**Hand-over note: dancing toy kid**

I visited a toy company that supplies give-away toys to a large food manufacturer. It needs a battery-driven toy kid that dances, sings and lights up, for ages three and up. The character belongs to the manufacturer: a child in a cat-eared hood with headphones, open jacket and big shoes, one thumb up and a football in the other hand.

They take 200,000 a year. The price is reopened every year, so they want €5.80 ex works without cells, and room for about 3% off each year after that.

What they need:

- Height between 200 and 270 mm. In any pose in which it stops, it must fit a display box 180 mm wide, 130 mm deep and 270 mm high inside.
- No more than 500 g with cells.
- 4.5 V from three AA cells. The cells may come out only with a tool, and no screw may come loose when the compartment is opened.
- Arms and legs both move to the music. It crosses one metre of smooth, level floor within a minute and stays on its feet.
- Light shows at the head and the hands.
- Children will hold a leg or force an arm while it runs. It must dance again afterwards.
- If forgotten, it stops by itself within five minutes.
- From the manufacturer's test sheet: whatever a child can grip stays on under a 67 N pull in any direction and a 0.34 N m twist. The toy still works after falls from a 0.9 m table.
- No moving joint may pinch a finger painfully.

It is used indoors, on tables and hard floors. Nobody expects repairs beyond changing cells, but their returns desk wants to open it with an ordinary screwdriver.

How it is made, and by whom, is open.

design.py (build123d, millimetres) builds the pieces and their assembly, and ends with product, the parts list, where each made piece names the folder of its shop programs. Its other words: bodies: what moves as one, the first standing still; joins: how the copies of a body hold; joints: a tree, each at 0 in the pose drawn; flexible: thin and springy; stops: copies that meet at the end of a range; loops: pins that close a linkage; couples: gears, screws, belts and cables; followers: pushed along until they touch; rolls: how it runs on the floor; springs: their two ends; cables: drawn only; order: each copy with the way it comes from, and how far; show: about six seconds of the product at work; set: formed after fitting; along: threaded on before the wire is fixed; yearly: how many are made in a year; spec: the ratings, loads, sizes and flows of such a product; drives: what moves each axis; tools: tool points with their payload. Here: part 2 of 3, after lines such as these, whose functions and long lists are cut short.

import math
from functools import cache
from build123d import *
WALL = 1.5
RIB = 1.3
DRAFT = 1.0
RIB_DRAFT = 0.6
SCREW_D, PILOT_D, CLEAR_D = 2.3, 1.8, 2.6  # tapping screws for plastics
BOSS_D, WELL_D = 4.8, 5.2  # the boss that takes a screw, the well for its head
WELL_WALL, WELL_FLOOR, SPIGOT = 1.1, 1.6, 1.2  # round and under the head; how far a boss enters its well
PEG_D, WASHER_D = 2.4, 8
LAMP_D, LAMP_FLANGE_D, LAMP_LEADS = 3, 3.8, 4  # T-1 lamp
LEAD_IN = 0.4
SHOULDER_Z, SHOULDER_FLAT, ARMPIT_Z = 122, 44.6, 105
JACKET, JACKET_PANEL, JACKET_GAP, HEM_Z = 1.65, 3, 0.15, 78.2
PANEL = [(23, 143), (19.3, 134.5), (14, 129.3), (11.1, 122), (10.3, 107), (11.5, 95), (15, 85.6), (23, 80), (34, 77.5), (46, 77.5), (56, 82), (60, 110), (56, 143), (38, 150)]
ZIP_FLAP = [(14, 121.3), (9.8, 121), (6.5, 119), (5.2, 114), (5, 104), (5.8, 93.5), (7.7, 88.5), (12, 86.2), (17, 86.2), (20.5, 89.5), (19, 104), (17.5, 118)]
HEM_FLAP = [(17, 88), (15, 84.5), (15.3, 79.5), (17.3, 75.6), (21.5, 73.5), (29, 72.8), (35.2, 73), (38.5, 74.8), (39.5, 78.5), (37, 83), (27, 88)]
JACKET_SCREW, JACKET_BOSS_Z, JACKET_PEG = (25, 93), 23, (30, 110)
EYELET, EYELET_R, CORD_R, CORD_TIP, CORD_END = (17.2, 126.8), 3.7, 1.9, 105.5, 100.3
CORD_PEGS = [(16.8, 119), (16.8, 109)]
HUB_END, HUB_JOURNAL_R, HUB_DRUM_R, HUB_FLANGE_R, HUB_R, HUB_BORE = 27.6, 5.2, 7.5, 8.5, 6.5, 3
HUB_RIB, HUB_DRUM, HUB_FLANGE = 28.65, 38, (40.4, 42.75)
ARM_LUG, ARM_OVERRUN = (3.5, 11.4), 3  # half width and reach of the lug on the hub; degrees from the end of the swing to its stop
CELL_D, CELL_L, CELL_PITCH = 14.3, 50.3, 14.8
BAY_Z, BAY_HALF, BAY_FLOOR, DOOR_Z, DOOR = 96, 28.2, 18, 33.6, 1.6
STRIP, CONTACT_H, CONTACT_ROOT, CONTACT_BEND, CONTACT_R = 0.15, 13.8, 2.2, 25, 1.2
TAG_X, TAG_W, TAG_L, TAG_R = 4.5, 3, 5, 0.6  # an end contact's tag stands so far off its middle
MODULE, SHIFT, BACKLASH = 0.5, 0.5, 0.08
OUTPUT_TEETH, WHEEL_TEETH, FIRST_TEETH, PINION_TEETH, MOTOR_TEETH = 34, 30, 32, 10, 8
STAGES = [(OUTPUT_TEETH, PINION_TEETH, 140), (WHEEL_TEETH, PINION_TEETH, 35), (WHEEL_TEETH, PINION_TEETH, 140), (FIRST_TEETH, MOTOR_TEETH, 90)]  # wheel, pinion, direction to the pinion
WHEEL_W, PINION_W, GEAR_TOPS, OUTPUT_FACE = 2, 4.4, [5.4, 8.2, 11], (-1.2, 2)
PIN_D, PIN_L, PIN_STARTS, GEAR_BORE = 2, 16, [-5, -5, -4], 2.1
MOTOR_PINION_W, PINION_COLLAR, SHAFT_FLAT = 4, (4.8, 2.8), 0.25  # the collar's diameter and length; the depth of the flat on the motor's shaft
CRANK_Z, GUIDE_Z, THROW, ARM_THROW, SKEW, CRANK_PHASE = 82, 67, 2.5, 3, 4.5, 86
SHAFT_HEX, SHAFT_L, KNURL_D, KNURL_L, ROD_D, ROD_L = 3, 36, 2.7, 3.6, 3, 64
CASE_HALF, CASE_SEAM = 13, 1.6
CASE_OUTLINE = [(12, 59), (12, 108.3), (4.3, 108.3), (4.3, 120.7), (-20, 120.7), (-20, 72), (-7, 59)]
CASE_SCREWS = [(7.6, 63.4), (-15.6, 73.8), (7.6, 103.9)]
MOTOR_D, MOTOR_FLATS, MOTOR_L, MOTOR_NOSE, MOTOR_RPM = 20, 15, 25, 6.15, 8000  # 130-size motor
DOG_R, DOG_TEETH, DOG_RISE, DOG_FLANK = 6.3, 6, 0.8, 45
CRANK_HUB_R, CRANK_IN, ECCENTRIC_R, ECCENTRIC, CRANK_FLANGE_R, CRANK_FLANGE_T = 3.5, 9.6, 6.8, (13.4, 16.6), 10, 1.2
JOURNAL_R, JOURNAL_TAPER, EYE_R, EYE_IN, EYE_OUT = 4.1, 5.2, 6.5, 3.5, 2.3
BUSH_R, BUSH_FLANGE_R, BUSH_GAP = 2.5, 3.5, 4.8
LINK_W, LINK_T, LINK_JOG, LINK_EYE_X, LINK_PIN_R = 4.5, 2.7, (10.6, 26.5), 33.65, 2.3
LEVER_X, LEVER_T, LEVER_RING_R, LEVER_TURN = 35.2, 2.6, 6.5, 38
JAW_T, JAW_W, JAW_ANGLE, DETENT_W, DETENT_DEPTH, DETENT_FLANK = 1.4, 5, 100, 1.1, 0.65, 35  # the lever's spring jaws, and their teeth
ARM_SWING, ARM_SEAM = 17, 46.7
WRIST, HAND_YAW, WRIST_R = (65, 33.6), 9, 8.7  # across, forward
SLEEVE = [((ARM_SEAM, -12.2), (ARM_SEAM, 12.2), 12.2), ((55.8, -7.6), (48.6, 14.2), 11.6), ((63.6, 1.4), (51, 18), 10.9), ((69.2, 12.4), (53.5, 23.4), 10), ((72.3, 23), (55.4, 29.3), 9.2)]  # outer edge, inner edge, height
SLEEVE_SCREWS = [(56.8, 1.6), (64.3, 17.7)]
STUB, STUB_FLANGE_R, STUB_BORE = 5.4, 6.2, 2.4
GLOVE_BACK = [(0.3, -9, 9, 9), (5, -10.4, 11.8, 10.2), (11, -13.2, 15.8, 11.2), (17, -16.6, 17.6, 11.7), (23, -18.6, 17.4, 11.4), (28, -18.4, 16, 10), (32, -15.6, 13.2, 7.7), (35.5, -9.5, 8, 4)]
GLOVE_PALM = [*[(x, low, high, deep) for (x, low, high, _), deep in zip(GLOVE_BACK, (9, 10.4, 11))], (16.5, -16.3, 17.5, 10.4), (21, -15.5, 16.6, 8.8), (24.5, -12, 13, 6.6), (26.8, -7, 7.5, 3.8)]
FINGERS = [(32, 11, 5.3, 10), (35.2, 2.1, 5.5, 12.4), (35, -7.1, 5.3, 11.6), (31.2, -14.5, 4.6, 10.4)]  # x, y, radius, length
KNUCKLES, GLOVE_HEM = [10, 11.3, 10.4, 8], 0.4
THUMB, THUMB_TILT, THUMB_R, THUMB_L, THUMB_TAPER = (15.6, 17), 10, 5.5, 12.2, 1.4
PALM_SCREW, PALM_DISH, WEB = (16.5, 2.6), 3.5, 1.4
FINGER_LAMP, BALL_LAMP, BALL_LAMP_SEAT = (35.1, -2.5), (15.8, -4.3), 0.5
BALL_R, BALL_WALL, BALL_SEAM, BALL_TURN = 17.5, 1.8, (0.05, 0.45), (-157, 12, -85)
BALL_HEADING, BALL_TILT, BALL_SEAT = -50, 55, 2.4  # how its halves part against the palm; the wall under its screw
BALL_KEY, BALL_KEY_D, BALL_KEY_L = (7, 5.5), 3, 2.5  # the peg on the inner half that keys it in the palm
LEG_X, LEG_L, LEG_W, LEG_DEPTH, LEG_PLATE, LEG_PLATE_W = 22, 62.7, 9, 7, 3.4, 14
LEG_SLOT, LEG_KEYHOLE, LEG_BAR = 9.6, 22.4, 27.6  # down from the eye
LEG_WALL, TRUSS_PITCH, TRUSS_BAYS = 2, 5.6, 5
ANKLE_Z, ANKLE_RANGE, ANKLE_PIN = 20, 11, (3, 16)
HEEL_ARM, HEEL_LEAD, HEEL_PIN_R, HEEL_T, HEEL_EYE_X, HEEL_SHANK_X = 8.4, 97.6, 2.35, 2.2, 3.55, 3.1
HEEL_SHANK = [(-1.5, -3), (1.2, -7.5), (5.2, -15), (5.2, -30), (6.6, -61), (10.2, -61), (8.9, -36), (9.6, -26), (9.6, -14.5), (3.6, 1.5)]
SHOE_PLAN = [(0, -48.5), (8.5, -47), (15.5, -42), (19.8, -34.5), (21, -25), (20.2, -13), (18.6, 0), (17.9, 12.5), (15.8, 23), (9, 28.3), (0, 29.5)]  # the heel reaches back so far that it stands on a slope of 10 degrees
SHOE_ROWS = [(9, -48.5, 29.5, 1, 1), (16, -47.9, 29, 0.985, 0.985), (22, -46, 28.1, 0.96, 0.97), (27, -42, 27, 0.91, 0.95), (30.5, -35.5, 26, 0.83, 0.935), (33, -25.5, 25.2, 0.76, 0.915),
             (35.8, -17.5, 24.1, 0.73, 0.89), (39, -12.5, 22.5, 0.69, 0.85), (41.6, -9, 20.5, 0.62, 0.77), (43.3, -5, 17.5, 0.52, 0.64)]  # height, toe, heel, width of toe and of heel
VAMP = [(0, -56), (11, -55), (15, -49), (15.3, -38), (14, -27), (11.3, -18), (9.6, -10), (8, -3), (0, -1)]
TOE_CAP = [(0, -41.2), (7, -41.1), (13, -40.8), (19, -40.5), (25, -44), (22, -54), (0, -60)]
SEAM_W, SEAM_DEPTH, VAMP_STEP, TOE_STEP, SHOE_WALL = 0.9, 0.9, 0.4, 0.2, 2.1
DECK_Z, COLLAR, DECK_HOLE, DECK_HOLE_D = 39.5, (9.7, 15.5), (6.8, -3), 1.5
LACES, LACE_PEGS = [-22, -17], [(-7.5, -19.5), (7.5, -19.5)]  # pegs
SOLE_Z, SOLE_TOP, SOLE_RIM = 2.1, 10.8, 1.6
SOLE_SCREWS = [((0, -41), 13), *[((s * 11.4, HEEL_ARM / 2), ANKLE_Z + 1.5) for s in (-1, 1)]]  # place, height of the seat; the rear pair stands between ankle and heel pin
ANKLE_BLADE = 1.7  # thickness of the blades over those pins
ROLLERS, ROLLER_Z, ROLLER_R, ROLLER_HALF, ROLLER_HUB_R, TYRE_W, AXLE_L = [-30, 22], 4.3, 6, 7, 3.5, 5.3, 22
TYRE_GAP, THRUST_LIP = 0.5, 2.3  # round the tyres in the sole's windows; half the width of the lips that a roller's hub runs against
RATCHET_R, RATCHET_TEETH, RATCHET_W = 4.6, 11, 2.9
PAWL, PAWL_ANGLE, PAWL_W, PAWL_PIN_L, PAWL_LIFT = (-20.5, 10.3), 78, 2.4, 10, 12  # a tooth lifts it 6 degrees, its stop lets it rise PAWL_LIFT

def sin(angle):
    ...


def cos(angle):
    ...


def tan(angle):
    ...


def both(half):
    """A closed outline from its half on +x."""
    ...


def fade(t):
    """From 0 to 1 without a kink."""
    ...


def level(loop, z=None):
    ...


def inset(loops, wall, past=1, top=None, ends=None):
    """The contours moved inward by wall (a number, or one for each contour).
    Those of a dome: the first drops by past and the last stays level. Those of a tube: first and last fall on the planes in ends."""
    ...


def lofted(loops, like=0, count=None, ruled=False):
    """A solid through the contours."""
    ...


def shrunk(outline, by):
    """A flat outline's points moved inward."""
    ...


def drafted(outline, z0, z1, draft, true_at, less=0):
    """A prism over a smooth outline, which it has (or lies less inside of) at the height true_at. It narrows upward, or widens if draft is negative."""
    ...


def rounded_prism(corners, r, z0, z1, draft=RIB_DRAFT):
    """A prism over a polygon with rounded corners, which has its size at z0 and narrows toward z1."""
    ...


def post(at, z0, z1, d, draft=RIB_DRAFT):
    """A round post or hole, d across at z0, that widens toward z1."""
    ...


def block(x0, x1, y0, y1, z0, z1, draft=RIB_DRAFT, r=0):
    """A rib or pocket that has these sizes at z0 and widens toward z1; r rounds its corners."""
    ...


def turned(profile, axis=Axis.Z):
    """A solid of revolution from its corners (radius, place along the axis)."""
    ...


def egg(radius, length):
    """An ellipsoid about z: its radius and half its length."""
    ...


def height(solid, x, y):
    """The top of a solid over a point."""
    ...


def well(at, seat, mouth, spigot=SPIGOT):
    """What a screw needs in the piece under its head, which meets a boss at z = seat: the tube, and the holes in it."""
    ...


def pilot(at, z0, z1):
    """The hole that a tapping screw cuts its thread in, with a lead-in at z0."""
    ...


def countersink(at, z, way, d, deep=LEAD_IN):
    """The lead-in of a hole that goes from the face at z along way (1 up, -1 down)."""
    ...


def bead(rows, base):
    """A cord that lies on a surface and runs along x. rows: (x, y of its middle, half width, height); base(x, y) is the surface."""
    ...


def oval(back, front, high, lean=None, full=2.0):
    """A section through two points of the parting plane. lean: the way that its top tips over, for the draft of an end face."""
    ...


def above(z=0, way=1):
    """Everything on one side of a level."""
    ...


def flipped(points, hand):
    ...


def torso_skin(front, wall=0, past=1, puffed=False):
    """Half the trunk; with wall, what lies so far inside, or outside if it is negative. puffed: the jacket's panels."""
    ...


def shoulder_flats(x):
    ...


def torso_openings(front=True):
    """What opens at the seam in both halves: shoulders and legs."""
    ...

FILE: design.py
def jacket_front(side):
    across = lambda outline: [(side * x, y) for x, y in outline]
    screw, peg, *cord = across([JACKET_SCREW, JACKET_PEG, *CORD_PEGS])
    with BuildPart() as jacket:
        add(torso_skin(True, past=0, puffed=True) & drafted(across(PANEL), -1, 42, 3, 28))
        fillet(softened(jacket.part), 1.2)
        for flap in (ZIP_FLAP, HEM_FLAP):
            tab = torso_skin(True, -JACKET + 0.1, 0) & drafted(across(flap), 8, 42, 3, 29)
            add(tab.fillet(0.7, softened(tab, 8)))
        add(shoulder_flats(SHOULDER_FLAT + JACKET), mode=Mode.SUBTRACT)
        add(torso_skin(True, -JACKET_GAP).cut(*shoulder_flats(SHOULDER_FLAT + JACKET_GAP)), mode=Mode.SUBTRACT)
        add([post(screw, JACKET_BOSS_Z, height(torso_skin(True), *screw) + 1.6, BOSS_D), post(peg, height(torso_skin(True), *peg) - 4, height(torso_skin(True), *peg) + 1.6, PEG_D)])
        add([torso_openings()[side < 0], pilot(screw, JACKET_BOSS_Z, JACKET_BOSS_Z + 7), *[post(at, height(torso_skin(True), *at) - 3, 40, PEG_D + 0.05) for at in cord]], mode=Mode.SUBTRACT)
    return jacket.part


def softened(patch, floor=0):
    """The edges round the face of a patch that was cut from a skin."""
    top = max(patch.faces(), key=lambda face: face.normal_at(face.center()).Z * face.area)
    return [edge for edge in top.edges() if edge.center().Z > floor + 0.5 and edge.length > 3]


def make_left_jacket_front():
    return jacket_front(1)


def make_right_jacket_front():
    return jacket_front(-1)


def drawstring(side):
    """Eyelet, cord and tip, built with the cord along x and turned upright."""
    panel, upright = torso_skin(True, past=0, puffed=True), Rot(0, 0, 90)
    base, (x, y) = lambda z, across: height(panel, -across, z), EYELET
    cord = [(y + 1.5, 0, 0.3, 2.2), (y + 0.9, 0, 1.2, 3.3), (y - 0.7, 0.1, CORD_R - 0.1, 4), (y - 3.2, 0.3, CORD_R, 3.9), (y - 8, 0.4, CORD_R, 3.4), (y - 14, 0.4, CORD_R, 3.4), (CORD_TIP + 3, 0.4, CORD_R, 3.4),
            (CORD_TIP + 0.7, 0.4, CORD_R, 3.4), (CORD_TIP + 0.15, 0.4, CORD_R - 0.15, 3.2), (CORD_TIP - 0.15, 0.4, 1.4, 2.85), (CORD_TIP - 1, 0.3, 1.25, 2.7), (CORD_END + 1.2, 0, 1.25, 2.7), (CORD_END + 0.35, 0, 1.05, 2.2), (CORD_END, 0, 0.4, 1)]
    middle, normal = max(panel.find_intersection_points(Axis((x, y, 0), (0, 0, 1))), key=lambda hit: hit[0].Z)
    ring = lambda r, z: [Vector(side * (x + r * cos(a)), y + r * sin(a), middle.Z + z - r * (normal.X * cos(a) + normal.Y * sin(a)) / normal.Z) for a in range(-90, 270, 30)]
    eyelet = lofted([ring(EYELET_R - less, z) for less, z in ((-0.1, -1.6), (-0.05, -0.5), (0.05, 0.6), (0.35, 1.4), (0.9, 1.8), (1.45, 1.65), (1.9, 1.25), (2.6, 1.1))])
    with BuildPart() as string:
        add([upright * bead([(z, -side * (x - sag), half, high) for z, sag, half, high in cord], base), eyelet])
        add(torso_skin(True, past=0, puffed=True), mode=Mode.SUBTRACT)
        add([post((side * u, v), height(panel, u, v) - 5.5, height(panel, u, v) + 1.2, PEG_D - 0.05) for u, v in CORD_PEGS])
    return string.part


def make_left_drawstring():
    return drawstring(1)


def make_right_drawstring():
    return drawstring(-1)


# ---------------------------------------------------------------- arms
def wrist_plane(hand):
    """x along the hand, in the sleeve's coordinates; hand: 1 if the arm reaches toward +y."""
    return Plane((WRIST[0], hand * WRIST[1], 0), x_dir=(sin(HAND_YAW), hand * cos(HAND_YAW), 0), z_dir=(0, 0, 1))


@cache
def sleeve_skin(hand, wall=0):
    wrist = wrist_plane(hand)
    edges = [wrist.from_local_coords((0, s * hand * WRIST_R, 0)) for s in (-1, 1)]
    loops = [oval(*flipped((outer, inner), hand), high, (1, 0) if k == 0 else None) for k, (outer, inner, high) in enumerate(SLEEVE)] + [oval(*edges, WRIST_R, -wrist.x_dir)]
    ends = [Plane((ARM_SEAM + wall, 0, 0), z_dir=(1, 0, -tan(DRAFT))), Plane(wrist.origin - wrist.x_dir * wall, z_dir=wrist.x_dir + Vector(0, 0, tan(DRAFT)))]
    return lofted(inset(loops, wall, ends=ends) if wall else loops)


def diamond(half, x0, x1):
    """A square on its corner along x: it keys the wrist, and leaves both moulds freely."""
    return Solid.extrude(Face(Wire.make_polygon([(x0, half, 0), (x0, 0, half), (x0, -half, 0), (x0, 0, -half)])), (x1 - x0, 0, 0))


def sleeve_bores(hand, more=0):
    """The ways for the leads through hub and wrist; more widens them."""
    narrow, wide = HUB_BORE + more, HUB_BORE + 0.8 + more
    hub = turned([(0, HUB_END - 1), (narrow, HUB_END - 1), (narrow, HUB_DRUM), (wide, HUB_DRUM + 1.5), (wide, ARM_SEAM + 2.5), (0, ARM_SEAM + 2.5)], Axis.X)
    return [hub, wrist_plane(hand).location * diamond(STUB + 0.1 + more, -2.5, 1)]


def detent(z0, z1, more=0):
    """A V about z that points at the axis from +x: a tooth of the lever, or its seat in the hub's drum. more sets it deeper."""
    tip, rise = HUB_DRUM_R - DETENT_DEPTH - more, DETENT_DEPTH + 0.4
    return Solid.extrude(Face(Wire.make_polygon([(tip, 0, z0), (tip + rise, -rise / tan(DETENT_FLANK), z0), (tip + rise, rise / tan(DETENT_FLANK), z0)])), (0, 0, z1 - z0))


def sleeve(hand, lower):
    """Half a sleeve with half of the hub and one of the lever's two seats, which are not opposite: the arm goes in one way only.

    The lower half takes the heads of the screws and has the lug that stops the arm.
    """
    screws, flange, seat = flipped(SLEEVE_SCREWS, hand), HUB_FLANGE, JAW_ANGLE + (LEVER_TURN if lower else -LEVER_TURN)
    wells = [well(at, 0, 14) for at in screws]
    with BuildPart() as room:
        add(sleeve_skin(hand, WALL))
        add([tube if lower else post(at, -1, 14, BOSS_D) for at, (tube, _) in zip(screws, wells)], mode=Mode.SUBTRACT)
    with BuildPart() as hub:
        add(turned([(0, HUB_END), (HUB_JOURNAL_R - LEAD_IN, HUB_END), (HUB_JOURNAL_R, HUB_END + LEAD_IN), (HUB_JOURNAL_R, HUB_DRUM - 0.05), (HUB_DRUM_R - 0.8, HUB_DRUM), (HUB_DRUM_R, HUB_DRUM + 0.75), (HUB_DRUM_R, flange[0]),
                    (HUB_FLANGE_R, flange[0] + 0.1), (HUB_FLANGE_R, flange[1] - 0.1), (HUB_R, flange[1]), (HUB_R, ARM_SEAM + 0.8), (0, ARM_SEAM + 0.8)], Axis.X))
        add(Plane.YZ * Rot(0, 0, seat if hand < 0 else 180 - seat) * detent(LEVER_X + JAW_W - DETENT_W - 0.1, flange[0] - 0.05), mode=Mode.SUBTRACT)
    with BuildPart() as half:
        add([sleeve_skin(hand), hub.part])
        split(bisect_by=Plane.XY)
        add([room.part, *sleeve_bores(hand)], mode=Mode.SUBTRACT)
        if lower:
            add([*[tube & above(0.5, -1) for tube, _ in wells], block(flange[0] + 0.2, flange[1] - 0.2, -ARM_LUG[0], ARM_LUG[0], ARM_LUG[1], HUB_R)])
        add([hole for _, holes in wells for hole in holes] if lower else [pilot(at, 0, 7.6) for at in screws], mode=Mode.SUBTRACT)
    return half.part


def make_left_upper_sleeve():
    return sleeve(-1, False)


def make_left_lower_sleeve():
    return sleeve(1, True)


def make_right_upper_sleeve():
    return sleeve(1, False)


def make_right_lower_sleeve():
    return sleeve(-1, True)


def thumb_place(hand):
    return Pos(THUMB[0], hand * THUMB[1]) * Rot(0, 0, hand * (90 - THUMB_TILT))


def knuckle(finger, reach, hand, wall):
    """The gloved root of one finger: a disc with a round edge."""
    x, y, r = finger[0], hand * finger[1], finger[2] + 1.1 - wall
    with BuildPart() as disc:
        with BuildSketch():
            with Locations((0, 0)):
                SlotOverall(2 * (reach - wall), 2 * r)
            split(bisect_by=Plane.YZ)
        revolve(axis=Axis.Y)
    return Pos(x + finger[2] + 1.1 - reach, y) * Rot(0, 90, 0) * disc.part


@cache
def glove_skin(hand, palm, wall=0, dished=False):
    """One side of a glove, outside up; hand: 1 if its thumb points to +y."""
    rows = GLOVE_PALM if palm else GLOVE_BACK
    loops = [oval((x, hand * low), (x, hand * high), deep, (1, 0) if k == 0 else (-8, 0) if k == len(rows) - 1 else None, 2 + 0.3 * min(k, 2) / 2) for k, (x, low, high, deep) in enumerate(rows)]
    ends = [Plane((rows[0][0] + wall, 0, 0), z_dir=(1, 0, -tan(DRAFT))), Plane((rows[-1][0] - wall, 0, 0), z_dir=(1, 0, 8 * tan(DRAFT)))]
    with BuildPart() as skin:
        add(lofted(inset(loops, wall, ends=ends) if wall else loops, like=2))
        if not wall:
            add(thumb_place(hand) * turned([(0, -8), (THUMB_R + 1, -8), (THUMB_R + 2.3, -4), (THUMB_R + 1.9, -1), (THUMB_R + 1.1, 0.8), (THUMB_R + 0.3, 1.3), (0, 1.6)], Axis.X))
        if dished:
            add(Pos(PALM_SCREW[0], hand * PALM_SCREW[1], PALM_DISH + BALL_R + 0.2) * Rot(90, 0, 0) * egg(BALL_R + 0.2 + wall, BALL_R + 0.2 + wall), mode=Mode.SUBTRACT)
        if not palm:
            add([knuckle(finger, reach, hand, wall) for finger, reach in zip(FINGERS, KNUCKLES)])
        if not palm and not wall:  # the hem round the root of each finger
            add([Pos(x, hand * y) * turned([(0, -1), (r + 1.1 + GLOVE_HEM, -1), (r + 1.1 + GLOVE_HEM, 0.7), (r + 0.9 + GLOVE_HEM, 1.3), (r + 0.3, 1.8), (0, 1.8)]) for x, y, r, _ in FINGERS])
    return skin.part


def glove_bores(hand, more=0):
    """The seat of the thumb, with flats that keep it from turning, and the way for the leads; more widens them."""
    r = THUMB_R + more
    thumb = turned([(0, -7), (r - 1.2, -6.6), (r - 0.9, -3.3 - more), (r + 0.8, -3.2 - more), (r + 0.8, more - 1.6), (r + 0.1, more - 1.5), (r + 0.1, 3), (0, 3)], Axis.X)
    return [thumb_place(hand) * (thumb & block(-8, 4, -9, 9, -r - 0.15, r + 0.15, 0)), turned([(0, -5), (STUB_BORE + more, -5), (STUB_BORE + more, 3), (0, 3)], Axis.X)]


def ball_key():
    """Foot and tip of the ball's peg, in the inner half's coordinates."""
    top = math.sqrt(BALL_R ** 2 - math.hypot(*BALL_KEY) ** 2)
    return Vector(*BALL_KEY, top), Vector(*BALL_KEY, top + BALL_KEY_L)


def ball_key_slot():
    """The slot in the right palm that the peg leans into."""
    inner_half = Pos(PALM_SCREW[0], -PALM_SCREW[1], PALM_DISH + BALL_R) * ball_parting() * Rot(180, 0, 0)
    foot, tip = ((inner_half * Pos(p)).position for p in ball_key())
    return Pos(foot.X, foot.Y) * Rot(0, 0, BALL_HEADING + 180) * block(-BALL_KEY_D / 2 - 0.6, BALL_KEY_L + BALL_KEY_D / 2 - 0.5, -BALL_KEY_D / 2 - 0.05, BALL_KEY_D / 2 + 0.05, tip.Z - 3, 12, r=1.2)


def glove(hand, palm, ball=False):
    screw, lamp = flipped([PALM_SCREW, BALL_LAMP], hand)
    tube, holes = well(screw, 0, 12, 0)
    with BuildPart() as room:
        add(glove_skin(hand, palm, WALL, ball))
        add([post(screw, 0, 8, BOSS_D + 0.6), post(lamp, BALL_LAMP_SEAT, 9, LAMP_D + 2.4)] if ball else tube if palm else post(screw, WEB, 14, BOSS_D), mode=Mode.SUBTRACT)
    with BuildPart() as half:
        add(glove_skin(hand, palm, 0, ball))
        add(diamond(STUB, -2.4, 1))  # the wrist's key and flange
        add(turned([(0, -3.7), (STUB_FLANGE_R, -3.3), (STUB_FLANGE_R, -2), (0, -1.6)], Axis.X))
        split(bisect_by=Plane.XY)
        add(room.part, mode=Mode.SUBTRACT)
        add(glove_bores(hand), mode=Mode.SUBTRACT)
        add([post(screw, -1, 8, CLEAR_D), post(lamp, BALL_LAMP_SEAT - 1, 10, LAMP_D + 0.05), ball_key_slot()] if ball else holes if palm else pilot(screw, WEB, WEB + 8), mode=Mode.SUBTRACT)
    return half.part


def make_left_glove_back():
    return glove(-1, False)


def make_left_glove_palm():
    return glove(1, True)


def make_right_glove_back():
    return glove(1, False)


def make_right_glove_palm():
    return glove(-1, True, ball=True)


def thimble(r, length, base=0, taper=0.25):
    """A finger's end along z: a cone that runs into a ball."""
    tip = r - taper
    run = length - tip - base
    lean = math.degrees(math.acos(tip / math.hypot(r, run)) - math.atan2(run, r))
    with BuildPart() as end:
        with BuildSketch(Plane.XZ):
            with BuildLine():
                ball = CenterArc((0, length - tip), tip, lean, 90 - lean)
                Polyline(ball @ 1, (0, base), (r, base), ball @ 0)
            make_face()
        revolve(axis=Axis.Z)
    return end.part


def fingers(hand):
    """Four hollow fingertips on a web, which the glove's screw passes through. The lamp stands between the middle two, open to both."""
    tips, (screw, lamp), (x0, y0) = flipped(FINGERS, hand), flipped([PALM_SCREW, FINGER_LAMP], hand), PALM_SCREW
    with BuildPart() as piece:
        with BuildSketch():  # web
            Polygon(*flipped([(x0 - 1, y0 + 3), (x0 - 1, y0 - 3), (x0 + 3.2, y0 - 4), (x0 + 6.8, -12), *[(x - 2.2, y) for x, y, *_ in FINGERS[::-1]], (x0 + 6.8, 10)], hand)[::hand], align=None)
            with Locations(screw):
                Circle(3.2)
            with Locations(*[tip[:2] for tip in tips]):
                Circle(3.5, mode=Mode.SUBTRACT)
        extrude(amount=-WEB)
        add([Pos(x, y) * thimble(r, length) for x, y, r, length in tips])
        add([*[Pos(x, y) * thimble(r - 1.3, length - 1.3, -2) for x, y, r, length in tips], post(screw, -2, 1, CLEAR_D), Pos(lamp) * thimble(LAMP_D / 2 + 0.07, 4.6, -2, 0.04)], mode=Mode.SUBTRACT)
    return piece.part


def make_left_fingers():
    return fingers(1)


def make_right_fingers():
    return fingers(-1)


def make_thumb():
    """Three ribs inside hold its lamp."""
    with BuildPart() as room:
        add(thimble(THUMB_R - 1.3, THUMB_L - 1.3, -4, THUMB_TAPER))
        with PolarLocations(0, 3):
            add(block(LAMP_D / 2 - 0.2, THUMB_R, -0.45, 0.45, 0, THUMB_L), mode=Mode.SUBTRACT)
        add(post((0, 0), THUMB_L - 2.5, -1, LAMP_D - 0.08))
    with BuildPart() as thumb:
        add([thimble(THUMB_R, THUMB_L, -2, THUMB_TAPER), post((0, 0), -1.7, -3.1, 2 * THUMB_R + 1.3) & block(-THUMB_R - 0.08, THUMB_R + 0.08, -8, 8, -1, -4)])  # flange
        add(room.part, mode=Mode.SUBTRACT)
    return thumb.part


@cache
def football():
    """Twelve pentagons and twenty hexagons, with a seam between them."""
    corners = [Vector(0, 0, s) for s in (1, -1)] + [Vector(2 * cos(36 * k), 2 * sin(36 * k), (-1) ** k).normalized() for k in range(10)]
    near = lambda a: [b for b in corners if 0.1 < (a - b).length < 1.2]
    panels = [[a + (b - a) / 3 for b in near(a)] for a in corners]
    panels += [[p + (q - p) / 3 for p in (a, b, c) for q in (a, b, c) if p is not q] for i, a in enumerate(corners) for j, b in enumerate(corners[:i]) for c in corners[:j] if b in near(a) and c in near(a) and c in near(b)]
    with BuildPart() as raised:
        add(egg(BALL_R - BALL_SEAM[0], BALL_R - BALL_SEAM[1]))  # the seams run shallow toward the mould's parting
        for panel in panels:
            middle = sum(panel, Vector()) / len(panel)
            plane = Plane(middle, z_dir=middle)
            rim = sorted((middle + (p - middle) * 0.94 for p in panel), key=lambda p: math.atan2(*tuple(plane.to_local_coords(p))[1::-1]))
            add(Rot(*BALL_TURN) * Solid.make_loft([Wire.make_polygon([p * (BALL_R * k) for p in rim]) for k in (0.9, 1.3)], True))
        Sphere(BALL_R, mode=Mode.INTERSECT)
    return raised.part


def ball_parting():
    """From the palm's axes to those of the ball's outer half."""
    return Rot(0, 0, BALL_HEADING) * Rot(0, BALL_TILT, 0)


def make_inner_ball_half():
    palm = (ball_parting() * Rot(180, 0, 0)).inverse()
    lamp = (palm * Pos(BALL_LAMP[0] - PALM_SCREW[0], PALM_SCREW[1] - BALL_LAMP[1], 2 - BALL_R)).position
    inner, outer = ((BALL_R - BALL_SEAT) * sin(BALL_TILT) - 0.8, BALL_R * sin(BALL_TILT) + 0.8)
    with BuildPart() as half:
        add(football())
        split(bisect_by=Plane.XY)
        add(post((0, 0), -1, 0.5, 2 * BALL_R - BALL_WALL - 0.1))  # the step that is cemented
        add(post(BALL_KEY, ball_key()[1].Z, ball_key()[0].Z - 2, BALL_KEY_D - 0.05))
        add(ball_room() - palm * above(BALL_SEAT - BALL_R, -1), mode=Mode.SUBTRACT)
        add([block(inner, outer, -CLEAR_D / 2, CLEAR_D / 2, 4, 16, DRAFT), post((lamp.X, lamp.Y), 6, 19, LAMP_D + 1)], mode=Mode.SUBTRACT)
    return half.part


def ball_room():
    inner = BALL_R - BALL_WALL
    with BuildPart() as room:
        with BuildSketch(Plane.XZ):
            with BuildLine():
                arc = CenterArc((0, 0), inner, 0, 90)
                Polyline(arc @ 1, (0, -2), (inner + 0.03, -2), arc @ 0)
            make_face()
        revolve(axis=Axis.Z)
    return room.part


def make_outer_ball_half():
    with BuildPart() as half:
        add(Rot(180, 0, 0) * football())
        split(bisect_by=Plane.XY)
        add([ball_room(), post((0, 0), 1.1, -1, 2 * BALL_R - BALL_WALL)], mode=Mode.SUBTRACT)
    return half.part


# ---------------------------------------------------------------- legs and shoes
def truss_pockets(way):
    """The triangles between the zigzag ribs of the leg, on its outer side (way = 1) or its inner. The full walls stand front and back, where a pull on the shoe loads them most."""
    top, half, rim = -LEG_BAR - 1.4, LEG_DEPTH / 2 - LEG_WALL, way * (LEG_W / 2 + 0.5)
    lean = math.degrees(math.atan2(2 * half, TRUSS_PITCH))
    with BuildPart() as pockets:
        add(block(-half, half, top - TRUSS_PITCH * TRUSS_BAYS, top, way * LEG_WALL / 2, rim))
        add([Pos(0, top - TRUSS_PITCH * (k + 0.5)) * Rot(0, 0, (-1) ** k * lean) * block(-0.5, 0.5, -6, 6, rim + way * 0.1, way * (LEG_WALL / 2 - 0.1)) for k in range(TRUSS_BAYS)], mode=Mode.SUBTRACT)
    return pockets.part


def journal_hole(r, at):
    """A bore for a tapered journal of the radius r at the height at."""
    return post((0, 0), at + 5, at - 5, 2 * (r + 0.07 - 5 * tan(JOURNAL_TAPER)), JOURNAL_TAPER)


def make_leg():
    """z points outward, y up from the middle of the eye. Under a side blow the plate below the eye bends until its railed part meets the trunk."""
    skewed, slot = Rot(SKEW, 0, 0), BUSH_R + 0.2
    plate = lambda less: both([(0, 0), (EYE_R - 0.2 - less, 0), (LEG_PLATE_W / 2 - less, -LEG_KEYHOLE - 2), (LEG_DEPTH / 2 - 0.5 - less, -LEG_BAR - 1.2), (0, -LEG_BAR - 1.2)])[::-1]
    with BuildPart() as rails:
        with BuildSketch():
            Polygon(*plate(0.05), align=None)
        extrude(amount=0.1 - LEG_W / 2, taper=RIB_DRAFT)
        add(block(-BUSH_FLANGE_R - 0.6, BUSH_FLANGE_R + 0.6, 5, -LEG_KEYHOLE - BUSH_FLANGE_R - 0.6, 1, -5, r=BUSH_FLANGE_R), mode=Mode.SUBTRACT)
        add(Pos(0, -LEG_SLOT - 1, -LEG_PLATE / 2) * Rot(15, 0, 0) * above(0, -1), mode=Mode.SUBTRACT)
    with BuildPart() as leg:
        add([post((0, 0), z, 0, 2 * EYE_R) for z in (5, -5)])
        add(skewed * block(-9, 9, -9, 9, -EYE_IN, EYE_OUT, 0), mode=Mode.INTERSECT)
        with BuildSketch():  # slotted plate
            Polygon(*plate(0), align=None)
        extrude(amount=LEG_PLATE / 2, both=True)
        add(rails.part)
        with BuildSketch():
            with Locations((0, -(LEG_BAR + LEG_L) / 2)):
                Rectangle(LEG_DEPTH, LEG_L - LEG_BAR)
            with Locations((0, -LEG_L)):
                Circle(LEG_DEPTH / 2)
        extrude(amount=LEG_W / 2, both=True, taper=RIB_DRAFT)
        with BuildSketch():
            with Locations((0, -(LEG_SLOT + LEG_KEYHOLE) / 2)):
                SlotOverall(LEG_KEYHOLE - LEG_SLOT, 2 * slot, rotation=90)
            with Locations((0, -LEG_KEYHOLE)):
                Circle(BUSH_FLANGE_R + 0.15)
        extrude(amount=LEG_PLATE, both=True, mode=Mode.SUBTRACT)
        add([skewed * journal_hole(JOURNAL_R, 0), *[post((0, -LEG_L), 0, z, ANKLE_PIN[0] + 0.12) for z in (6, -6)], truss_pockets(1), truss_pockets(-1)], mode=Mode.SUBTRACT)
    return leg.part


def heel_link(side):
    """It tips the shoe against the leg's swing, so that the sole stays square to the trunk. z points outward, y up from its eye, which is skewed like the leg's.."""
    skewed, rise = Rot(SKEW, 0, 0), HEEL_EYE_X - HEEL_SHANK_X
    foot, bend = (side * HEEL_ARM, -heel_link_drop()), -rise / tan(SKEW)
    edge = lambda z: [(-20, 10, z + 10 * tan(SKEW)), (-20, bend, z - rise), (-20, -70, z - rise)]
    with BuildPart() as link:
        with BuildSketch(Plane.XY.offset(-3)) as plan:
            Polygon(*[(side * x, y) for x, y in HEEL_SHANK[::side]], align=None)
            fillet([v for v in plan.vertices() if -40 < v.Y < -5], 10)
            Circle(HEEL_PIN_R + 2)
            with Locations(foot):
                Circle(PIN_D / 2 + 1.9)
        extrude(amount=6)
        add(Solid.extrude(Face(Wire.make_polygon(edge(HEEL_T / 2) + edge(-HEEL_T / 2)[::-1])), (40, 0, 0)), mode=Mode.INTERSECT)
        add([skewed * journal_hole(HEEL_PIN_R, 0), *[post(foot, 0, z, PIN_D + 0.14) for z in (2, -2)]], mode=Mode.SUBTRACT)
    return link.part


def make_left_heel_link():
    return heel_link(1)


def make_right_heel_link():
    return heel_link(-1)


@cache
def shoe_skin(wall=0, past=0):
    (_, toe), (_, heel), loops = SHOE_PLAN[0], SHOE_PLAN[-1], []
    for z, front, back, wide, slim in SHOE_ROWS:
        along = lambda y: (y - toe) / (heel - toe)
        loops.append([Vector(x * (wide + (slim - wide) * fade(along(y) * 1.6 - 0.3)), front + (back - front) * along(y), z) for x, y in both(SHOE_PLAN)])
    return lofted(inset(loops, wall, past) if wall else loops)


def collar(wall=0):
    return block(-COLLAR[0] - wall, COLLAR[0] + wall, -20, COLLAR[1] + wall, DECK_Z - wall, 50, 4, 5 + wall)


def leg_slot():
    """The leg meets its front end and the heel link its rear end when a hand wrenches the shoe."""
    sweep = (DECK_Z - ANKLE_Z) * tan(ANKLE_RANGE)
    return block(-LEG_W / 2 - 0.5, LEG_W / 2 + 0.5, -LEG_DEPTH / 2 / cos(ANKLE_RANGE) - sweep, HEEL_ARM + 1.4 + sweep, DECK_Z + 0.5, DECK_Z - 2)


def cradles():
    """Where the sole carries a steel pin: (from x, to x, y, z, diameter)."""
    return [*[(ROLLER_HALF + 0.3, AXLE_L / 2, y, ROLLER_Z, PIN_D) for y in ROLLERS], (PAWL_W / 2 + 0.3, PAWL_PIN_L / 2, *PAWL, PIN_D),
            (LEG_W / 2 + 0.3, ANKLE_PIN[1] / 2, 0, ANKLE_Z, ANKLE_PIN[0]), (LEG_W / 2 + 0.3, PIN_L / 2, HEEL_ARM, ANKLE_Z, PIN_D)]


def hold_downs():
    """Blades of the upper that close the cradles of the sole: (from x, to x, y, height of the pin's top, thickness)."""
    return [(x0 + 0.55, x1 - 0.15, y, z + d / 2, ANKLE_BLADE if z == ANKLE_Z else RIB) for x0, x1, y, z, d in cradles()]


def blade_ties():
    """Ribs from the rear bosses to the blades over ankle and heel pin: a wrench on the shoe goes straight into the screws.."""
    ties = []
    for (x, y), seat in SOLE_SCREWS[1:]:
        for pin in (0, HEEL_ARM):
            run = Vector(math.copysign(ANKLE_PIN[1] / 2 - 1.2, x) - x, pin - y)
            ties.append(Plane((x, y, 0), x_dir=run, z_dir=(0, 0, 1)) * block(0, run.length, -RIB / 2, RIB / 2, seat + SPIGOT + 0.3, 46))
    return ties


def pawl_tip():
    """From the pawl's pin."""
    return Vector(ROLLERS[0] - PAWL[0], ROLLER_Z - PAWL[1]) + Vector(cos(PAWL_ANGLE), sin(PAWL_ANGLE)) * (ROLLER_HUB_R + 0.3)


def pawl_nose():
    """Its top corner."""
    return Vector(pawl_tip().X + 0.4, 3.6)


def pawl_stop():
    """A rib from the toe's boss over the pawl's nose: however the figure lies, the pawl stays far short of tipping over.."""
    nose = Vector(PAWL) + pawl_nose().rotate(Axis.Z, -PAWL_LIFT)
    return block(-RIB / 2, RIB / 2, SOLE_SCREWS[0][0][1], nose.X + 2.5, nose.Y, 46)

def make_shoe_upper():
    base = SHOE_ROWS[0][0]
    with BuildPart() as room:
        add(shoe_skin(SHOE_WALL, 1))
        add([collar(WALL), above(DECK_Z + 0.5), pawl_stop(), *[post(at, seat, 46, BOSS_D) for at, seat in SOLE_SCREWS], *blade_ties(),
             *[block(s * x0, s * (24 if z < base else x1), y - t / 2, y + t / 2, max(z + 0.05, base), 46) for x0, x1, y, z, t in hold_downs() for s in (1, -1)]], mode=Mode.SUBTRACT)
    with BuildPart() as upper:
        vamp = shoe_skin(VAMP_STEP) & drafted(both(VAMP), 5, 50, 1, 30, SEAM_W)
        add([shoe_skin(SEAM_DEPTH), vamp - drafted(both(TOE_CAP), 4, 51, -1, 30, -SEAM_W), shoe_skin(TOE_STEP) & drafted(both(TOE_CAP), 5, 40, 1, 30), shoe_skin() - drafted(both(VAMP), 5, 50, -1, 30)])
        add([room.part, collar()], mode=Mode.SUBTRACT)
        add([block(s * (x0 + 0.05), s * x1, y - t / 2 + 0.05, y + t / 2 - 0.05, z + 0.05, base + 0.5) for x0, x1, y, z, t in hold_downs() if z < base for s in (1, -1)])
        add([leg_slot(), *[pilot(at, seat, height(shoe_skin(), *at) - 3.2) for at, seat in SOLE_SCREWS], *[post(at, 29, 40, PEG_D + 0.05) for at in LACE_PEGS],
             *[post((s * DECK_HOLE[0], DECK_HOLE[1]), DECK_Z - 2, DECK_Z + 0.5, DECK_HOLE_D) for s in (1, -1)]], mode=Mode.SUBTRACT)
    return upper.part


def make_laces():
    """Two bands across the instep, each with a knot at both ends."""
    half = [(0, 2.8, 2.6), (6, 2.8, 2.6), (10, 2.6, 2.5), (11.6, 2.1, 1.8), (12.6, 2.3, 2.2), (14, 2.5, 2.7), (15.2, 1.9, 2.4), (15.8, 0.7, 1.3)]
    with BuildPart() as laces:
        add([bead([(x * (1 - 0.06 * k), y, wide, high) for x, wide, high in [*[(-x, *rest) for x, *rest in half[:0:-1]], *half]], lambda x, y: height(shoe_skin(), x, y)) for k, y in enumerate(LACES)])
        add(shoe_skin(), mode=Mode.SUBTRACT)
        add([post(at, height(shoe_skin(), *at) - 4.2, height(shoe_skin(), *at) + 0.6, PEG_D) for at in LACE_PEGS])
    return laces.part


def sole_room():
    return drafted(both(SHOE_PLAN), SOLE_Z + WALL, SOLE_TOP + 1, -DRAFT, SOLE_Z - 1)


def sole_wells():
    return [well(at, seat, SOLE_Z + 0.5) for at, seat in SOLE_SCREWS]


def sole_cores():
    """They hollow the posts of ankle and heel pin from below."""
    return [post((s * (LEG_W / 2 + 2.5), y), ANKLE_Z - 5, SOLE_Z - 1, d) for y, d in ((0, 2), (HEEL_ARM, 1.6)) for s in (1, -1)]


def roller_window(y):
    """It clears the tyres all round."""
    side, lip, top = ROLLER_HALF + TYRE_GAP, ROLLER_HALF + 0.25, SOLE_Z + WALL + 0.1
    return [block(-lip, lip, y - ROLLER_HUB_R, y + ROLLER_HUB_R, top, 0), *[block(-side, side, y + s * THRUST_LIP, y + s * (ROLLER_R + TYRE_GAP), top, 0) for s in (1, -1)]]


def make_sole():
    with BuildPart() as sole:
        add(lofted([level(shrunk(both(SHOE_PLAN), less - SOLE_RIM), z) for z, less in ((SOLE_Z, 0.6), (SOLE_Z + 0.6, 0.15), (SOLE_TOP - 1.2, 0), (SOLE_TOP - 0.4, 0.25), (SOLE_TOP, 0.8))], ruled=True))
        add(sole_room(), mode=Mode.SUBTRACT)
        # wells for the screws and cradles for the pins
        add([*[tube for tube, _ in sole_wells()], *[block(s * (x0 + 0.1), s * (x1 + 1.1), y - d / 2 - 1.1, y + d / 2 + 1.1, z + d / 2 + 0.6, SOLE_Z + 1) for x0, x1, y, z, d in cradles() for s in (1, -1)]])
        for _, end, y, z, d in cradles():
            with BuildSketch(Plane.YZ):
                with BuildLine():
                    r = d / 2 + 0.04
                    seat = CenterArc((y, z), r, 180, 180)
                    Polyline(seat @ 1, (y + r + 0.15, z + 4), (y - r - 0.15, z + 4), seat @ 0)
                make_face()
            extrude(amount=end + 0.1, both=True, mode=Mode.SUBTRACT)
        add([*[cut for y in ROLLERS for cut in roller_window(y)], *[hole for _, holes in sole_wells() for hole in holes], *sole_cores()], mode=Mode.SUBTRACT)
    return sole.part


def tyre_seat():
    """The diameter of a roller's hub at its ends."""
    return 2 * (ROLLER_HUB_R - (ROLLER_HALF - RATCHET_W / 2) * tan(DRAFT))


def make_roller():
    """Hub for two tyres, with the ratchet between them. A wider one would rock the figure over.."""
    pitch = 360 / RATCHET_TEETH
    with BuildPart() as roller:
        add([post((0, 0), s * ROLLER_HALF, s, tyre_seat(), DRAFT) for s in (1, -1)])
        chamfer([edge for edge in roller.edges().filter_by(GeomType.CIRCLE) if abs(edge.center().Z) > RATCHET_W], 0.4)
        with BuildSketch():
            tooth = [(ROLLER_HUB_R + 0.1, PAWL_ANGLE + 6), (RATCHET_R, PAWL_ANGLE + 6), (RATCHET_R, PAWL_ANGLE + 10)]
            Polygon(*[(r * cos(k * pitch + a), r * sin(k * pitch + a)) for k in range(RATCHET_TEETH) for r, a in tooth], align=None)
        extrude(amount=RATCHET_W / 2, both=True)
        add([post((0, 0), 0, s * (ROLLER_HALF + 1), PIN_D + 0.12) for s in (1, -1)], mode=Mode.SUBTRACT)
    return roller.part


def make_tyre():
    with BuildPart() as tyre:
        Cylinder(ROLLER_R, TYRE_W, align=(Align.CENTER, Align.CENTER, Align.MIN))
        add(post((0, 0), TYRE_W, 0, tyre_seat() - 0.2, DRAFT), mode=Mode.SUBTRACT)
    return tyre.part


def make_pawl():
    """x toward the heel, y up, from its pin."""
    tip, nose = pawl_tip(), pawl_nose()
    with BuildPart() as pawl:
        with BuildSketch():
            Circle(2.2)
            Polygon((0, 2.1), (nose.X, nose.Y), (nose.X, tip.Y + 2), (tip.X, tip.Y), (tip.X + 2.2, tip.Y + 1.3), (0, -1), align=None)
            Circle(PIN_D / 2 + 0.1, mode=Mode.SUBTRACT)
        extrude(amount=PAWL_W / 2, both=True)
    return pawl.part


# ---------------------------------------------------------------- drive; its pieces are built with z along the shafts
def gear_axes():
    """Crank shaft, third, second and first gear, and motor, as (y, z)."""
    axes = [(0, CRANK_Z)]
    for wheel, pinion, way in STAGES:
        span = MODULE * (wheel + pinion) / 2
        axes.append((axes[-1][0] + span * cos(way), axes[-1][1] + span * sin(way)))
    return axes


def gear_angles():
    """How each is turned so that its teeth mesh."""
    angles = [0]
    for wheel, pinion, way in STAGES:
        angles.append(way + 180 + ((way - angles[-1]) * wheel / 360 + 0.5) * 360 / pinion)
    return angles


def teeth(count, z0, z1):
    """Involute teeth, 20 degrees. Pinions are shifted out and wheels in, so that no tooth is undercut.

    With all play taken up the contact ratio is 1.16 at the motor and 1.2 or more in the other stages.
    """
    pinion, pitch = count <= PINION_TEETH, MODULE * count / 2
    shift, base, involute = SHIFT if pinion else -SHIFT, pitch * cos(20), lambda a: math.tan(a) - a
    addendum = 0.9 if pinion else 1 if count == FIRST_TEETH else 1.15
    tip, root = pitch + MODULE * (shift + addendum), pitch + MODULE * (shift - (1.35 if count == PINION_TEETH else 1.2 if pinion else 1.1))
    thick = MODULE * (math.pi / 2 + 2 * shift * tan(20)) - BACKLASH * (0.25 if pinion else 0.75)
    half = lambda r: math.degrees(thick / 2 / pitch + involute(math.radians(20)) - involute(math.acos(min(base / r, 1))))
    start = max(base, root + 0.1)
    with BuildPart() as gear:
        with BuildSketch(Plane.XY.offset(z0)):
            with BuildLine():
                for k in range(count):
                    at = lambda r, s, step=0: (r * cos((k + step) * 360 / count + s * half(r)), r * sin((k + step) * 360 / count + s * half(r)))
                    for s in (-1, 1):
                        ThreePointArc(at(start, s), at((start + tip) / 2, s), at(tip, s))
                    Line(at(tip, -1), at(tip, 1))
                    Polyline(at(start, 1), at(root, 1), at(root, -1, 1), at(start, -1, 1))
            make_face()
        extrude(amount=z1 - z0)
    return gear.part


def compound_gear(count):
    with BuildPart() as gear:
        add([teeth(count, -WHEEL_W, 0), teeth(PINION_TEETH, -WHEEL_W - PINION_W, -WHEEL_W)])
        add(post((0, 0), -8, 1, GEAR_BORE, 0), mode=Mode.SUBTRACT)
    return gear.part


def make_first_gear():
    return compound_gear(FIRST_TEETH)


def make_middle_gear():
    return compound_gear(WHEEL_TEETH)


def flatted(d, z0, z1):
    """The section of the motor's shaft, or a bore for it."""
    return post((0, 0), z0, z1, d, 0) & block(-d, d / 2 - SHAFT_FLAT, -d, d, z0, z1, 0)


def make_motor_pinion():
    """The flat drives it. Only its plain collar is pressed, by 2.5%, so the roots of the teeth bear no hoop stress."""
    end = -MOTOR_PINION_W - PINION_COLLAR[1]
    with BuildPart() as pinion:
        add([teeth(MOTOR_TEETH, -MOTOR_PINION_W, 0), post((0, 0), end, -MOTOR_PINION_W, PINION_COLLAR[0])])
        add([flatted(PIN_D - 0.05, end - 1, 0), flatted(PIN_D + 0.01, -MOTOR_PINION_W - 0.2, 1), post((0, 0), end + 0.6, end - 0.1, PIN_D - 0.6, 40)], mode=Mode.SUBTRACT)
    return pinion.part


def hexagon(flats, z0, z1, turn=0):
    with BuildPart() as bar:
        with BuildSketch(Plane.XY.offset(z0)):
            RegularPolygon(flats / 2, 6, major_radius=False, rotation=turn)
        extrude(amount=z1 - z0)
    return bar.part


def dog_teeth(play=0):
    """The clutch's teeth: against 10 N of spring the output gear rides up their flanks at 0.08 to 0.12 N m (friction 0.1 to 0.2)."""
    z, foot, crown = OUTPUT_FACE[0] - 0.3, 1.55 + play, 1.55 + play - (DOG_RISE + 0.3) / tan(DOG_FLANK)
    tooth = Solid.extrude(Face(Wire.make_polygon([(3.8 - play, y, h) for y, h in ((-foot, z), (foot, z), (crown, z + DOG_RISE + 0.3), (-crown, z + DOG_RISE + 0.3))])), (DOG_R - 4.1 + 2 * play, 0, 0))
    return [Rot(0, 0, k * 360 / DOG_TEETH) * tooth for k in range(DOG_TEETH)]


def make_output_gear():
    """It turns and slides freely on the shaft, and drives through the clutch."""
    with BuildPart() as gear:
        add(teeth(OUTPUT_TEETH, *OUTPUT_FACE))
        add([*[Pos(0, 0, 0.03) * tooth for tooth in dog_teeth(0.04)], post((0, 0), -2, 3, SHAFT_HEX / cos(30) + 0.08), countersink((0, 0), OUTPUT_FACE[0], 1, SHAFT_HEX / cos(30))], mode=Mode.SUBTRACT)
    return gear.part


def make_clutch_dog():
    """Keyed by the hexagon and backed by the right crank: it never slides under torque."""
    with BuildPart() as dog:
        add([post((0, 0), OUTPUT_FACE[0], OUTPUT_FACE[0] - 1.6, 2 * DOG_R, 0), post((0, 0), -CRANK_IN, OUTPUT_FACE[0] - 1, 2 * CRANK_HUB_R - 0.4), *dog_teeth()])
        add([hexagon(SHAFT_HEX + 0.12, -CRANK_IN - 1, 2), countersink((0, 0), -CRANK_IN, 1, SHAFT_HEX, 0.6)], mode=Mode.SUBTRACT)
    return dog.part


def make_crank_shaft():
    """The hexagon enters a crank 1.2 ahead of the knurl and clocks it; the knurl, which rises 0.3 over the bore, holds it against the shoulder."""
    shoulder = SHAFT_L / 2 - KNURL_L
    with BuildPart() as shaft:
        Cylinder(KNURL_D / 2, SHAFT_L)
        chamfer(shaft.edges().filter_by(GeomType.CIRCLE), 0.3)
        add(hexagon(SHAFT_HEX, -shoulder, shoulder) & turned([(r, s * z) for s in (1, -1) for r, z in ((0, shoulder), (SHAFT_HEX / 2 + 0.05, shoulder), (SHAFT_HEX / 2 + 0.35, shoulder - 0.5))[::s]]))
    return shaft.part


def make_guide_rod():
    with BuildPart() as rod:
        Cylinder(ROD_D / 2, ROD_L)
        chamfer(rod.edges().filter_by(GeomType.CIRCLE), LEAD_IN)
    return rod.part


def make_guide_bush():
    """Slides along the rod as the leg kicks out, and runs in the leg's slot. Its axis is x."""
    with BuildPart() as bush:
        add(turned([(r, s * x) for s, way in ((1, 1), (-1, -1)) for r, x in ((BUSH_R, BUSH_GAP / 2), (BUSH_FLANGE_R, BUSH_GAP / 2 + 0.06), (BUSH_FLANGE_R, BUSH_GAP / 2 + 1), (ROD_D / 2 + 0.08 + LEAD_IN, BUSH_GAP / 2 + 1.1), (ROD_D / 2 + 0.08, BUSH_GAP / 2 + 1.1 - LEAD_IN))[::way]], Axis.X))
    return bush.part


def case_room(way):
    return rounded_prism([(p.X, p.Y) for p in inner_corners()], 2.9, CASE_SEAM - way * 0.5, way * (CASE_HALF - WALL))


def inner_corners(wall=WALL):
    corners = [Vector(p) for p in CASE_OUTLINE]
    normal = lambda a, b: Vector(0, 0, 1).cross(b - a).normalized()
    pairs = [(normal(corners[i - 1], p), normal(p, corners[(i + 1) % len(corners)])) for i, p in enumerate(corners)]
    return [p + (a + b) * (wall / (1 + a.dot(b))) for p, (a, b) in zip(corners, pairs)]


def motor_pocket(wall, z0, z1):
    """The motor's outline, wall larger at z0, widening toward z1."""
    motor = gear_axes()[-1]
    return post(motor, z0, z1, MOTOR_D + 2 * wall, DRAFT) & block(motor[0] - 15, motor[0] + 15, motor[1] - MOTOR_FLATS / 2 - wall, motor[1] + MOTOR_FLATS / 2 + wall, z0, z1)


def case_half(way):
    """What both halves of the gear case have: walls, the crank's bearing and the seat of the guide rod."""
    wall = way * (CASE_HALF - 0.5)
    with BuildPart() as half:
        add(rounded_prism(CASE_OUTLINE, 3, CASE_SEAM, way * CASE_HALF))
        add(case_room(way), mode=Mode.SUBTRACT)
        add([post((0, CRANK_Z), way * (CRANK_IN + 0.3), wall, 2 * CRANK_HUB_R + 3.2), post((0, GUIDE_Z), way * (CASE_HALF - 5), wall, ROD_D + 2.8, 2)])
        add([post((0, CRANK_Z), way * (CASE_HALF + 0.1), way * 9, 2 * CRANK_HUB_R + 0.12), post((0, GUIDE_Z), way * (CASE_HALF + 0.1), way * 7, ROD_D + 0.03),
             countersink((0, CRANK_Z), way * CASE_HALF, -way, 2 * CRANK_HUB_R), countersink((0, GUIDE_Z), way * CASE_HALF, -way, ROD_D)], mode=Mode.SUBTRACT)
    return half.part


def make_gear_case():
    *pins, motor = gear_axes()[1:]
    rear = CASE_SEAM - MOTOR_L
    with BuildPart() as case:
        add([case_half(-1), motor_pocket(WALL - 0.1, rear - WALL, 0.5 - CASE_HALF), *[post(at, CASE_SEAM, 0.5 - CASE_HALF, BOSS_D + 1.6) for at in CASE_SCREWS],
             *[post(at, top - WHEEL_W - PINION_W - 0.15, 0.5 - CASE_HALF, PIN_D + 1.8) for at, top in zip(pins, GEAR_TOPS)]])
        add([motor_pocket(0.1, rear, CASE_SEAM + 1), post(motor, rear - 2, rear + 0.5, 10.1), *[post(at, start - 0.05, 6, PIN_D + 0.02) for at, start in zip(pins, PIN_STARTS)],
             *[block(motor[0] + s * 6.5, motor[0] + s * 8.6, motor[1] - 1.7, motor[1] + 1.7, rear - 2, rear + 0.5) for s in (1, -1)], *[pilot(at, CASE_SEAM, CASE_SEAM - 12) for at in CASE_SCREWS]], mode=Mode.SUBTRACT)
    return case.part


def make_gear_cover():
    *pins, motor = gear_axes()[1:]
    wells, wall = [well(at, CASE_SEAM, CASE_HALF - 0.3, 0) for at in CASE_SCREWS], CASE_HALF - 0.5
    with BuildPart() as inside:  # posts over the gears, and a collar for the motor's nose, clear of the first wheel
        add([*[post(at, top + 0.15, wall, PIN_D + 1.8) for at, top in zip(pins[:2], GEAR_TOPS)], post(motor, CASE_SEAM + 0.05, wall, MOTOR_NOSE + 2.6)])
        add([post(motor, CASE_HALF - WALL, 0, MOTOR_NOSE - 0.25), post(motor, CASE_SEAM + 1.8, 0, MOTOR_NOSE + 0.03, 0), countersink(motor, CASE_SEAM + 0.05, 1, MOTOR_NOSE, 0.3),
             post(pins[2], CASE_HALF - WALL, 0, MODULE * FIRST_TEETH + 1.1)], mode=Mode.SUBTRACT)
    with BuildPart() as cover:
        add([case_half(1), inside.part, post(pins[2], GEAR_TOPS[2] + 0.15, wall, PIN_D + 2.4), *[tube for tube, _ in wells]])
        add([*[post(at, start + PIN_L + 0.05, 4, PIN_D + 0.02) for at, start in zip(pins, PIN_STARTS)], *[hole for _, holes in wells for hole in holes]], mode=Mode.SUBTRACT)
    return cover.part


def link_lean():
    """The angle of the arm link to the upright, at both ends of the arm's swing."""
    return math.degrees(math.asin(ARM_THROW / tan(ARM_SWING) / (SHOULDER_Z - CRANK_Z)))


def eccentric(side):
    """Where the arm's eccentric stands from the shaft."""
    return -side * ARM_THROW * sin(link_lean()), -side * ARM_THROW * cos(link_lean())


def journal(side, turn=0):
    """Where the leg's journal stands from the shaft, with the crank turned on from the pose as drawn."""
    return side * THROW * sin(CRANK_PHASE - turn), -side * THROW * cos(CRANK_PHASE - turn)


def heel_pin(side):
    """From the journal to the heel link's pin, square to the journal. It leads the throw by a quarter turn and the lean of the link."""
    throw, angle = HEEL_ARM * THROW / (CRANK_Z - GUIDE_Z), CRANK_PHASE - 90 + HEEL_LEAD
    return side * throw * cos(angle), side * throw * sin(angle)


def heel_link_drop():
    """How far the link's foot lies under its eye, for a level sole."""
    (y, z), swing = heel_pin(1), leg_swing(1)
    span = math.hypot(LEG_L * sin(swing) + HEEL_ARM - y, LEG_L * cos(swing) + z - HEEL_EYE_X * tan(SKEW))
    return math.sqrt(span ** 2 - HEEL_ARM ** 2)


def hip_screw_seat(side):
    """The end of the heel link's pin, in the crank's coordinates: there the washer just clears the skewed eye."""
    (y, z), (dy, dz), out = journal(1), heel_pin(1), HEEL_EYE_X + HEEL_T / 2
    return side * (y + dy), z + dz - out * tan(SKEW), LEG_X + out + (dz + WASHER_D / 2) * tan(SKEW) + 0.1


def crank(side):
    """Hub, eccentric for the arm, a skewed journal for the leg and on its end a pin for the heel link. Both taper, so that they leave the mould."""
    sheave, pin, heel = [(side * y, z) for y, z in (eccentric(1), journal(1), heel_pin(1))]
    skewed, face, shoulder = Pos(*pin, LEG_X) * Rot(SKEW, 0, 0), ECCENTRIC[1] + CRANK_FLANGE_T, SHAFT_L / 2 - KNURL_L
    *screw, end = hip_screw_seat(side)
    tapered = lambda at, r, true_at, z0, z1: skewed * post(at, z0, z1, 2 * (r - (z0 - true_at) * tan(JOURNAL_TAPER)), JOURNAL_TAPER)
    with BuildPart() as piece:
        add([post((0, 0), CRANK_IN, ECCENTRIC[0] + 0.5, 2 * CRANK_HUB_R - 0.05), post(sheave, ECCENTRIC[0], ECCENTRIC[1] + 0.5, 2 * ECCENTRIC_R), post(sheave, ECCENTRIC[1], face, 2 * CRANK_FLANGE_R, 0),
             skewed * post((0, 0), -EYE_IN - 0.05, -EYE_IN - 1.3, 2 * EYE_R - 2.2, JOURNAL_TAPER), tapered((0, 0), JOURNAL_R, 0, EYE_OUT + 0.05, -EYE_IN - 0.5), tapered(heel, HEEL_PIN_R, HEEL_EYE_X, 6, EYE_OUT - 0.3)])
        core = post(sheave, ECCENTRIC[1] - 0.3, ECCENTRIC[0] - 1, 2 * ECCENTRIC_R - 2.8) - post((0, 0), ECCENTRIC[0] - 2, ECCENTRIC[1], 2 * CRANK_HUB_R + 1.4)
        add([above(end), core & post([2.2 * v for v in sheave], 10, 18, 9.5, 0), pilot(screw, end, end - 7)], mode=Mode.SUBTRACT)
        add([hexagon(SHAFT_HEX + 0.1, CRANK_IN - 1, shoulder), countersink((0, 0), CRANK_IN, 1, SHAFT_HEX), post((0, 0), shoulder - 1, SHAFT_L / 2 + 0.2, KNURL_D - 0.05, 0)], mode=Mode.SUBTRACT)
    return piece.part


def make_left_crank():
    return crank(1)


def make_right_crank():
    return crank(-1)


def link_length():
    return (SHOULDER_Z - CRANK_Z) * cos(link_lean())


def link_side(below, over):
    """The arm link seen from its edge, from below to over its middle: it steps out past the motor."""
    inner, path = sum(ECCENTRIC) / 2, [(-25, 0), (LINK_JOG[0], 0), (LINK_JOG[1], 1), (60, 1)]
    edge = lambda dz: [(-30, y - math.copysign(min(abs(dz), 1.4), dz) * (0.8 if 0 < k < 3 else 0) + (1.1 if k == 1 else 0), inner + (LINK_EYE_X - inner) * t + dz) for k, (y, t) in enumerate(path)]
    return Solid.extrude(Face(Wire.make_polygon(edge(over) + edge(below)[::-1])), (60, 0, 0))


def make_arm_link():
    with BuildPart() as link:
        with BuildSketch() as plan:
            Circle(ECCENTRIC_R + 2.4)
            with Locations((0, link_length())):
                Circle(LINK_PIN_R + 1.9)
            Rectangle(LINK_W, link_length(), align=(Align.CENTER, Align.MIN))
            fillet([v for v in plan.vertices() if abs(abs(v.X) - LINK_W / 2) < 0.01], 3)
            Circle(ECCENTRIC_R + 0.12, mode=Mode.SUBTRACT)
            with Locations((0, link_length())):
                Circle(LINK_PIN_R + 0.12, mode=Mode.SUBTRACT)
        extrude(amount=LINK_EYE_X + LINK_T)
        add(link_side(-LINK_T / 2, LINK_T / 2), mode=Mode.INTERSECT)
    return link.part


def lever_reach():
    return ARM_THROW / sin(ARM_SWING)


def lever_pin_end():
    return LINK_EYE_X - LINK_T / 2 - 0.2


def make_shoulder_lever():
    """Its ring turns on the hub, and the teeth of its two spring jaws snap into the drum's seats.

    They slip at 0.10 to 0.14 N m, so a hand that forces the arm puts no more than 14 N into the link. On the next stroke the arm meets its stop and they drop back.
    """
    pin, inner, end = (lever_reach(), 0), HUB_DRUM_R + 0.15, LEVER_X + JAW_W
    with BuildPart() as jaws:
        with BuildSketch(Plane.XZ):
            Polygon((inner, LEVER_X), (inner + JAW_T + 0.05, LEVER_X), (inner + JAW_T, end), (inner + 0.05, end), align=None)
        revolve(axis=Axis.Z, revolution_arc=2 * (JAW_ANGLE + 10))
    with BuildPart() as lever:
        with BuildSketch(Plane.XY.offset(LEVER_X)):
            Circle(LEVER_RING_R)
            with Locations(pin):
                Circle(LINK_PIN_R + 1.3)
            Rectangle(pin[0], 2 * LINK_PIN_R + 1.8, align=(Align.MIN, Align.CENTER))
        extrude(amount=LEVER_T)
        add([Rot(0, 0, -JAW_ANGLE - 10) * jaws.part, *[Rot(0, 0, s * JAW_ANGLE) * detent(end - DETENT_W, end, 0.03) for s in (1, -1)],
             post(pin, lever_pin_end(), LEVER_X + 1, 2 * LINK_PIN_R), post(pin, end - 0.1, LEVER_X + 1, BOSS_D)])
        add([post((0, 0), LEVER_X - 1, LEVER_X + LEVER_T + 1, 2 * HUB_JOURNAL_R + 0.15, 0), countersink((0, 0), LEVER_X + LEVER_T, -1, 2 * HUB_JOURNAL_R),
             pilot(pin, lever_pin_end(), lever_pin_end() + 6.8)], mode=Mode.SUBTRACT)
    return lever.part


# ---------------------------------------------------------------- electrics
def tongue_straight():
    """The flat between the two bends of a contact's tongue, so that its crest meets the cell."""
    rise = BAY_HALF - 0.05 - CELL_L / 2 - STRIP - (2 * CONTACT_R + STRIP) * (1 - cos(CONTACT_BEND))
    return rise / sin(CONTACT_BEND)


def contact_width(cells):
    return cells * CELL_PITCH - 1.6


def tag_place(cells):
    return TAG_X if cells == 1 else 0
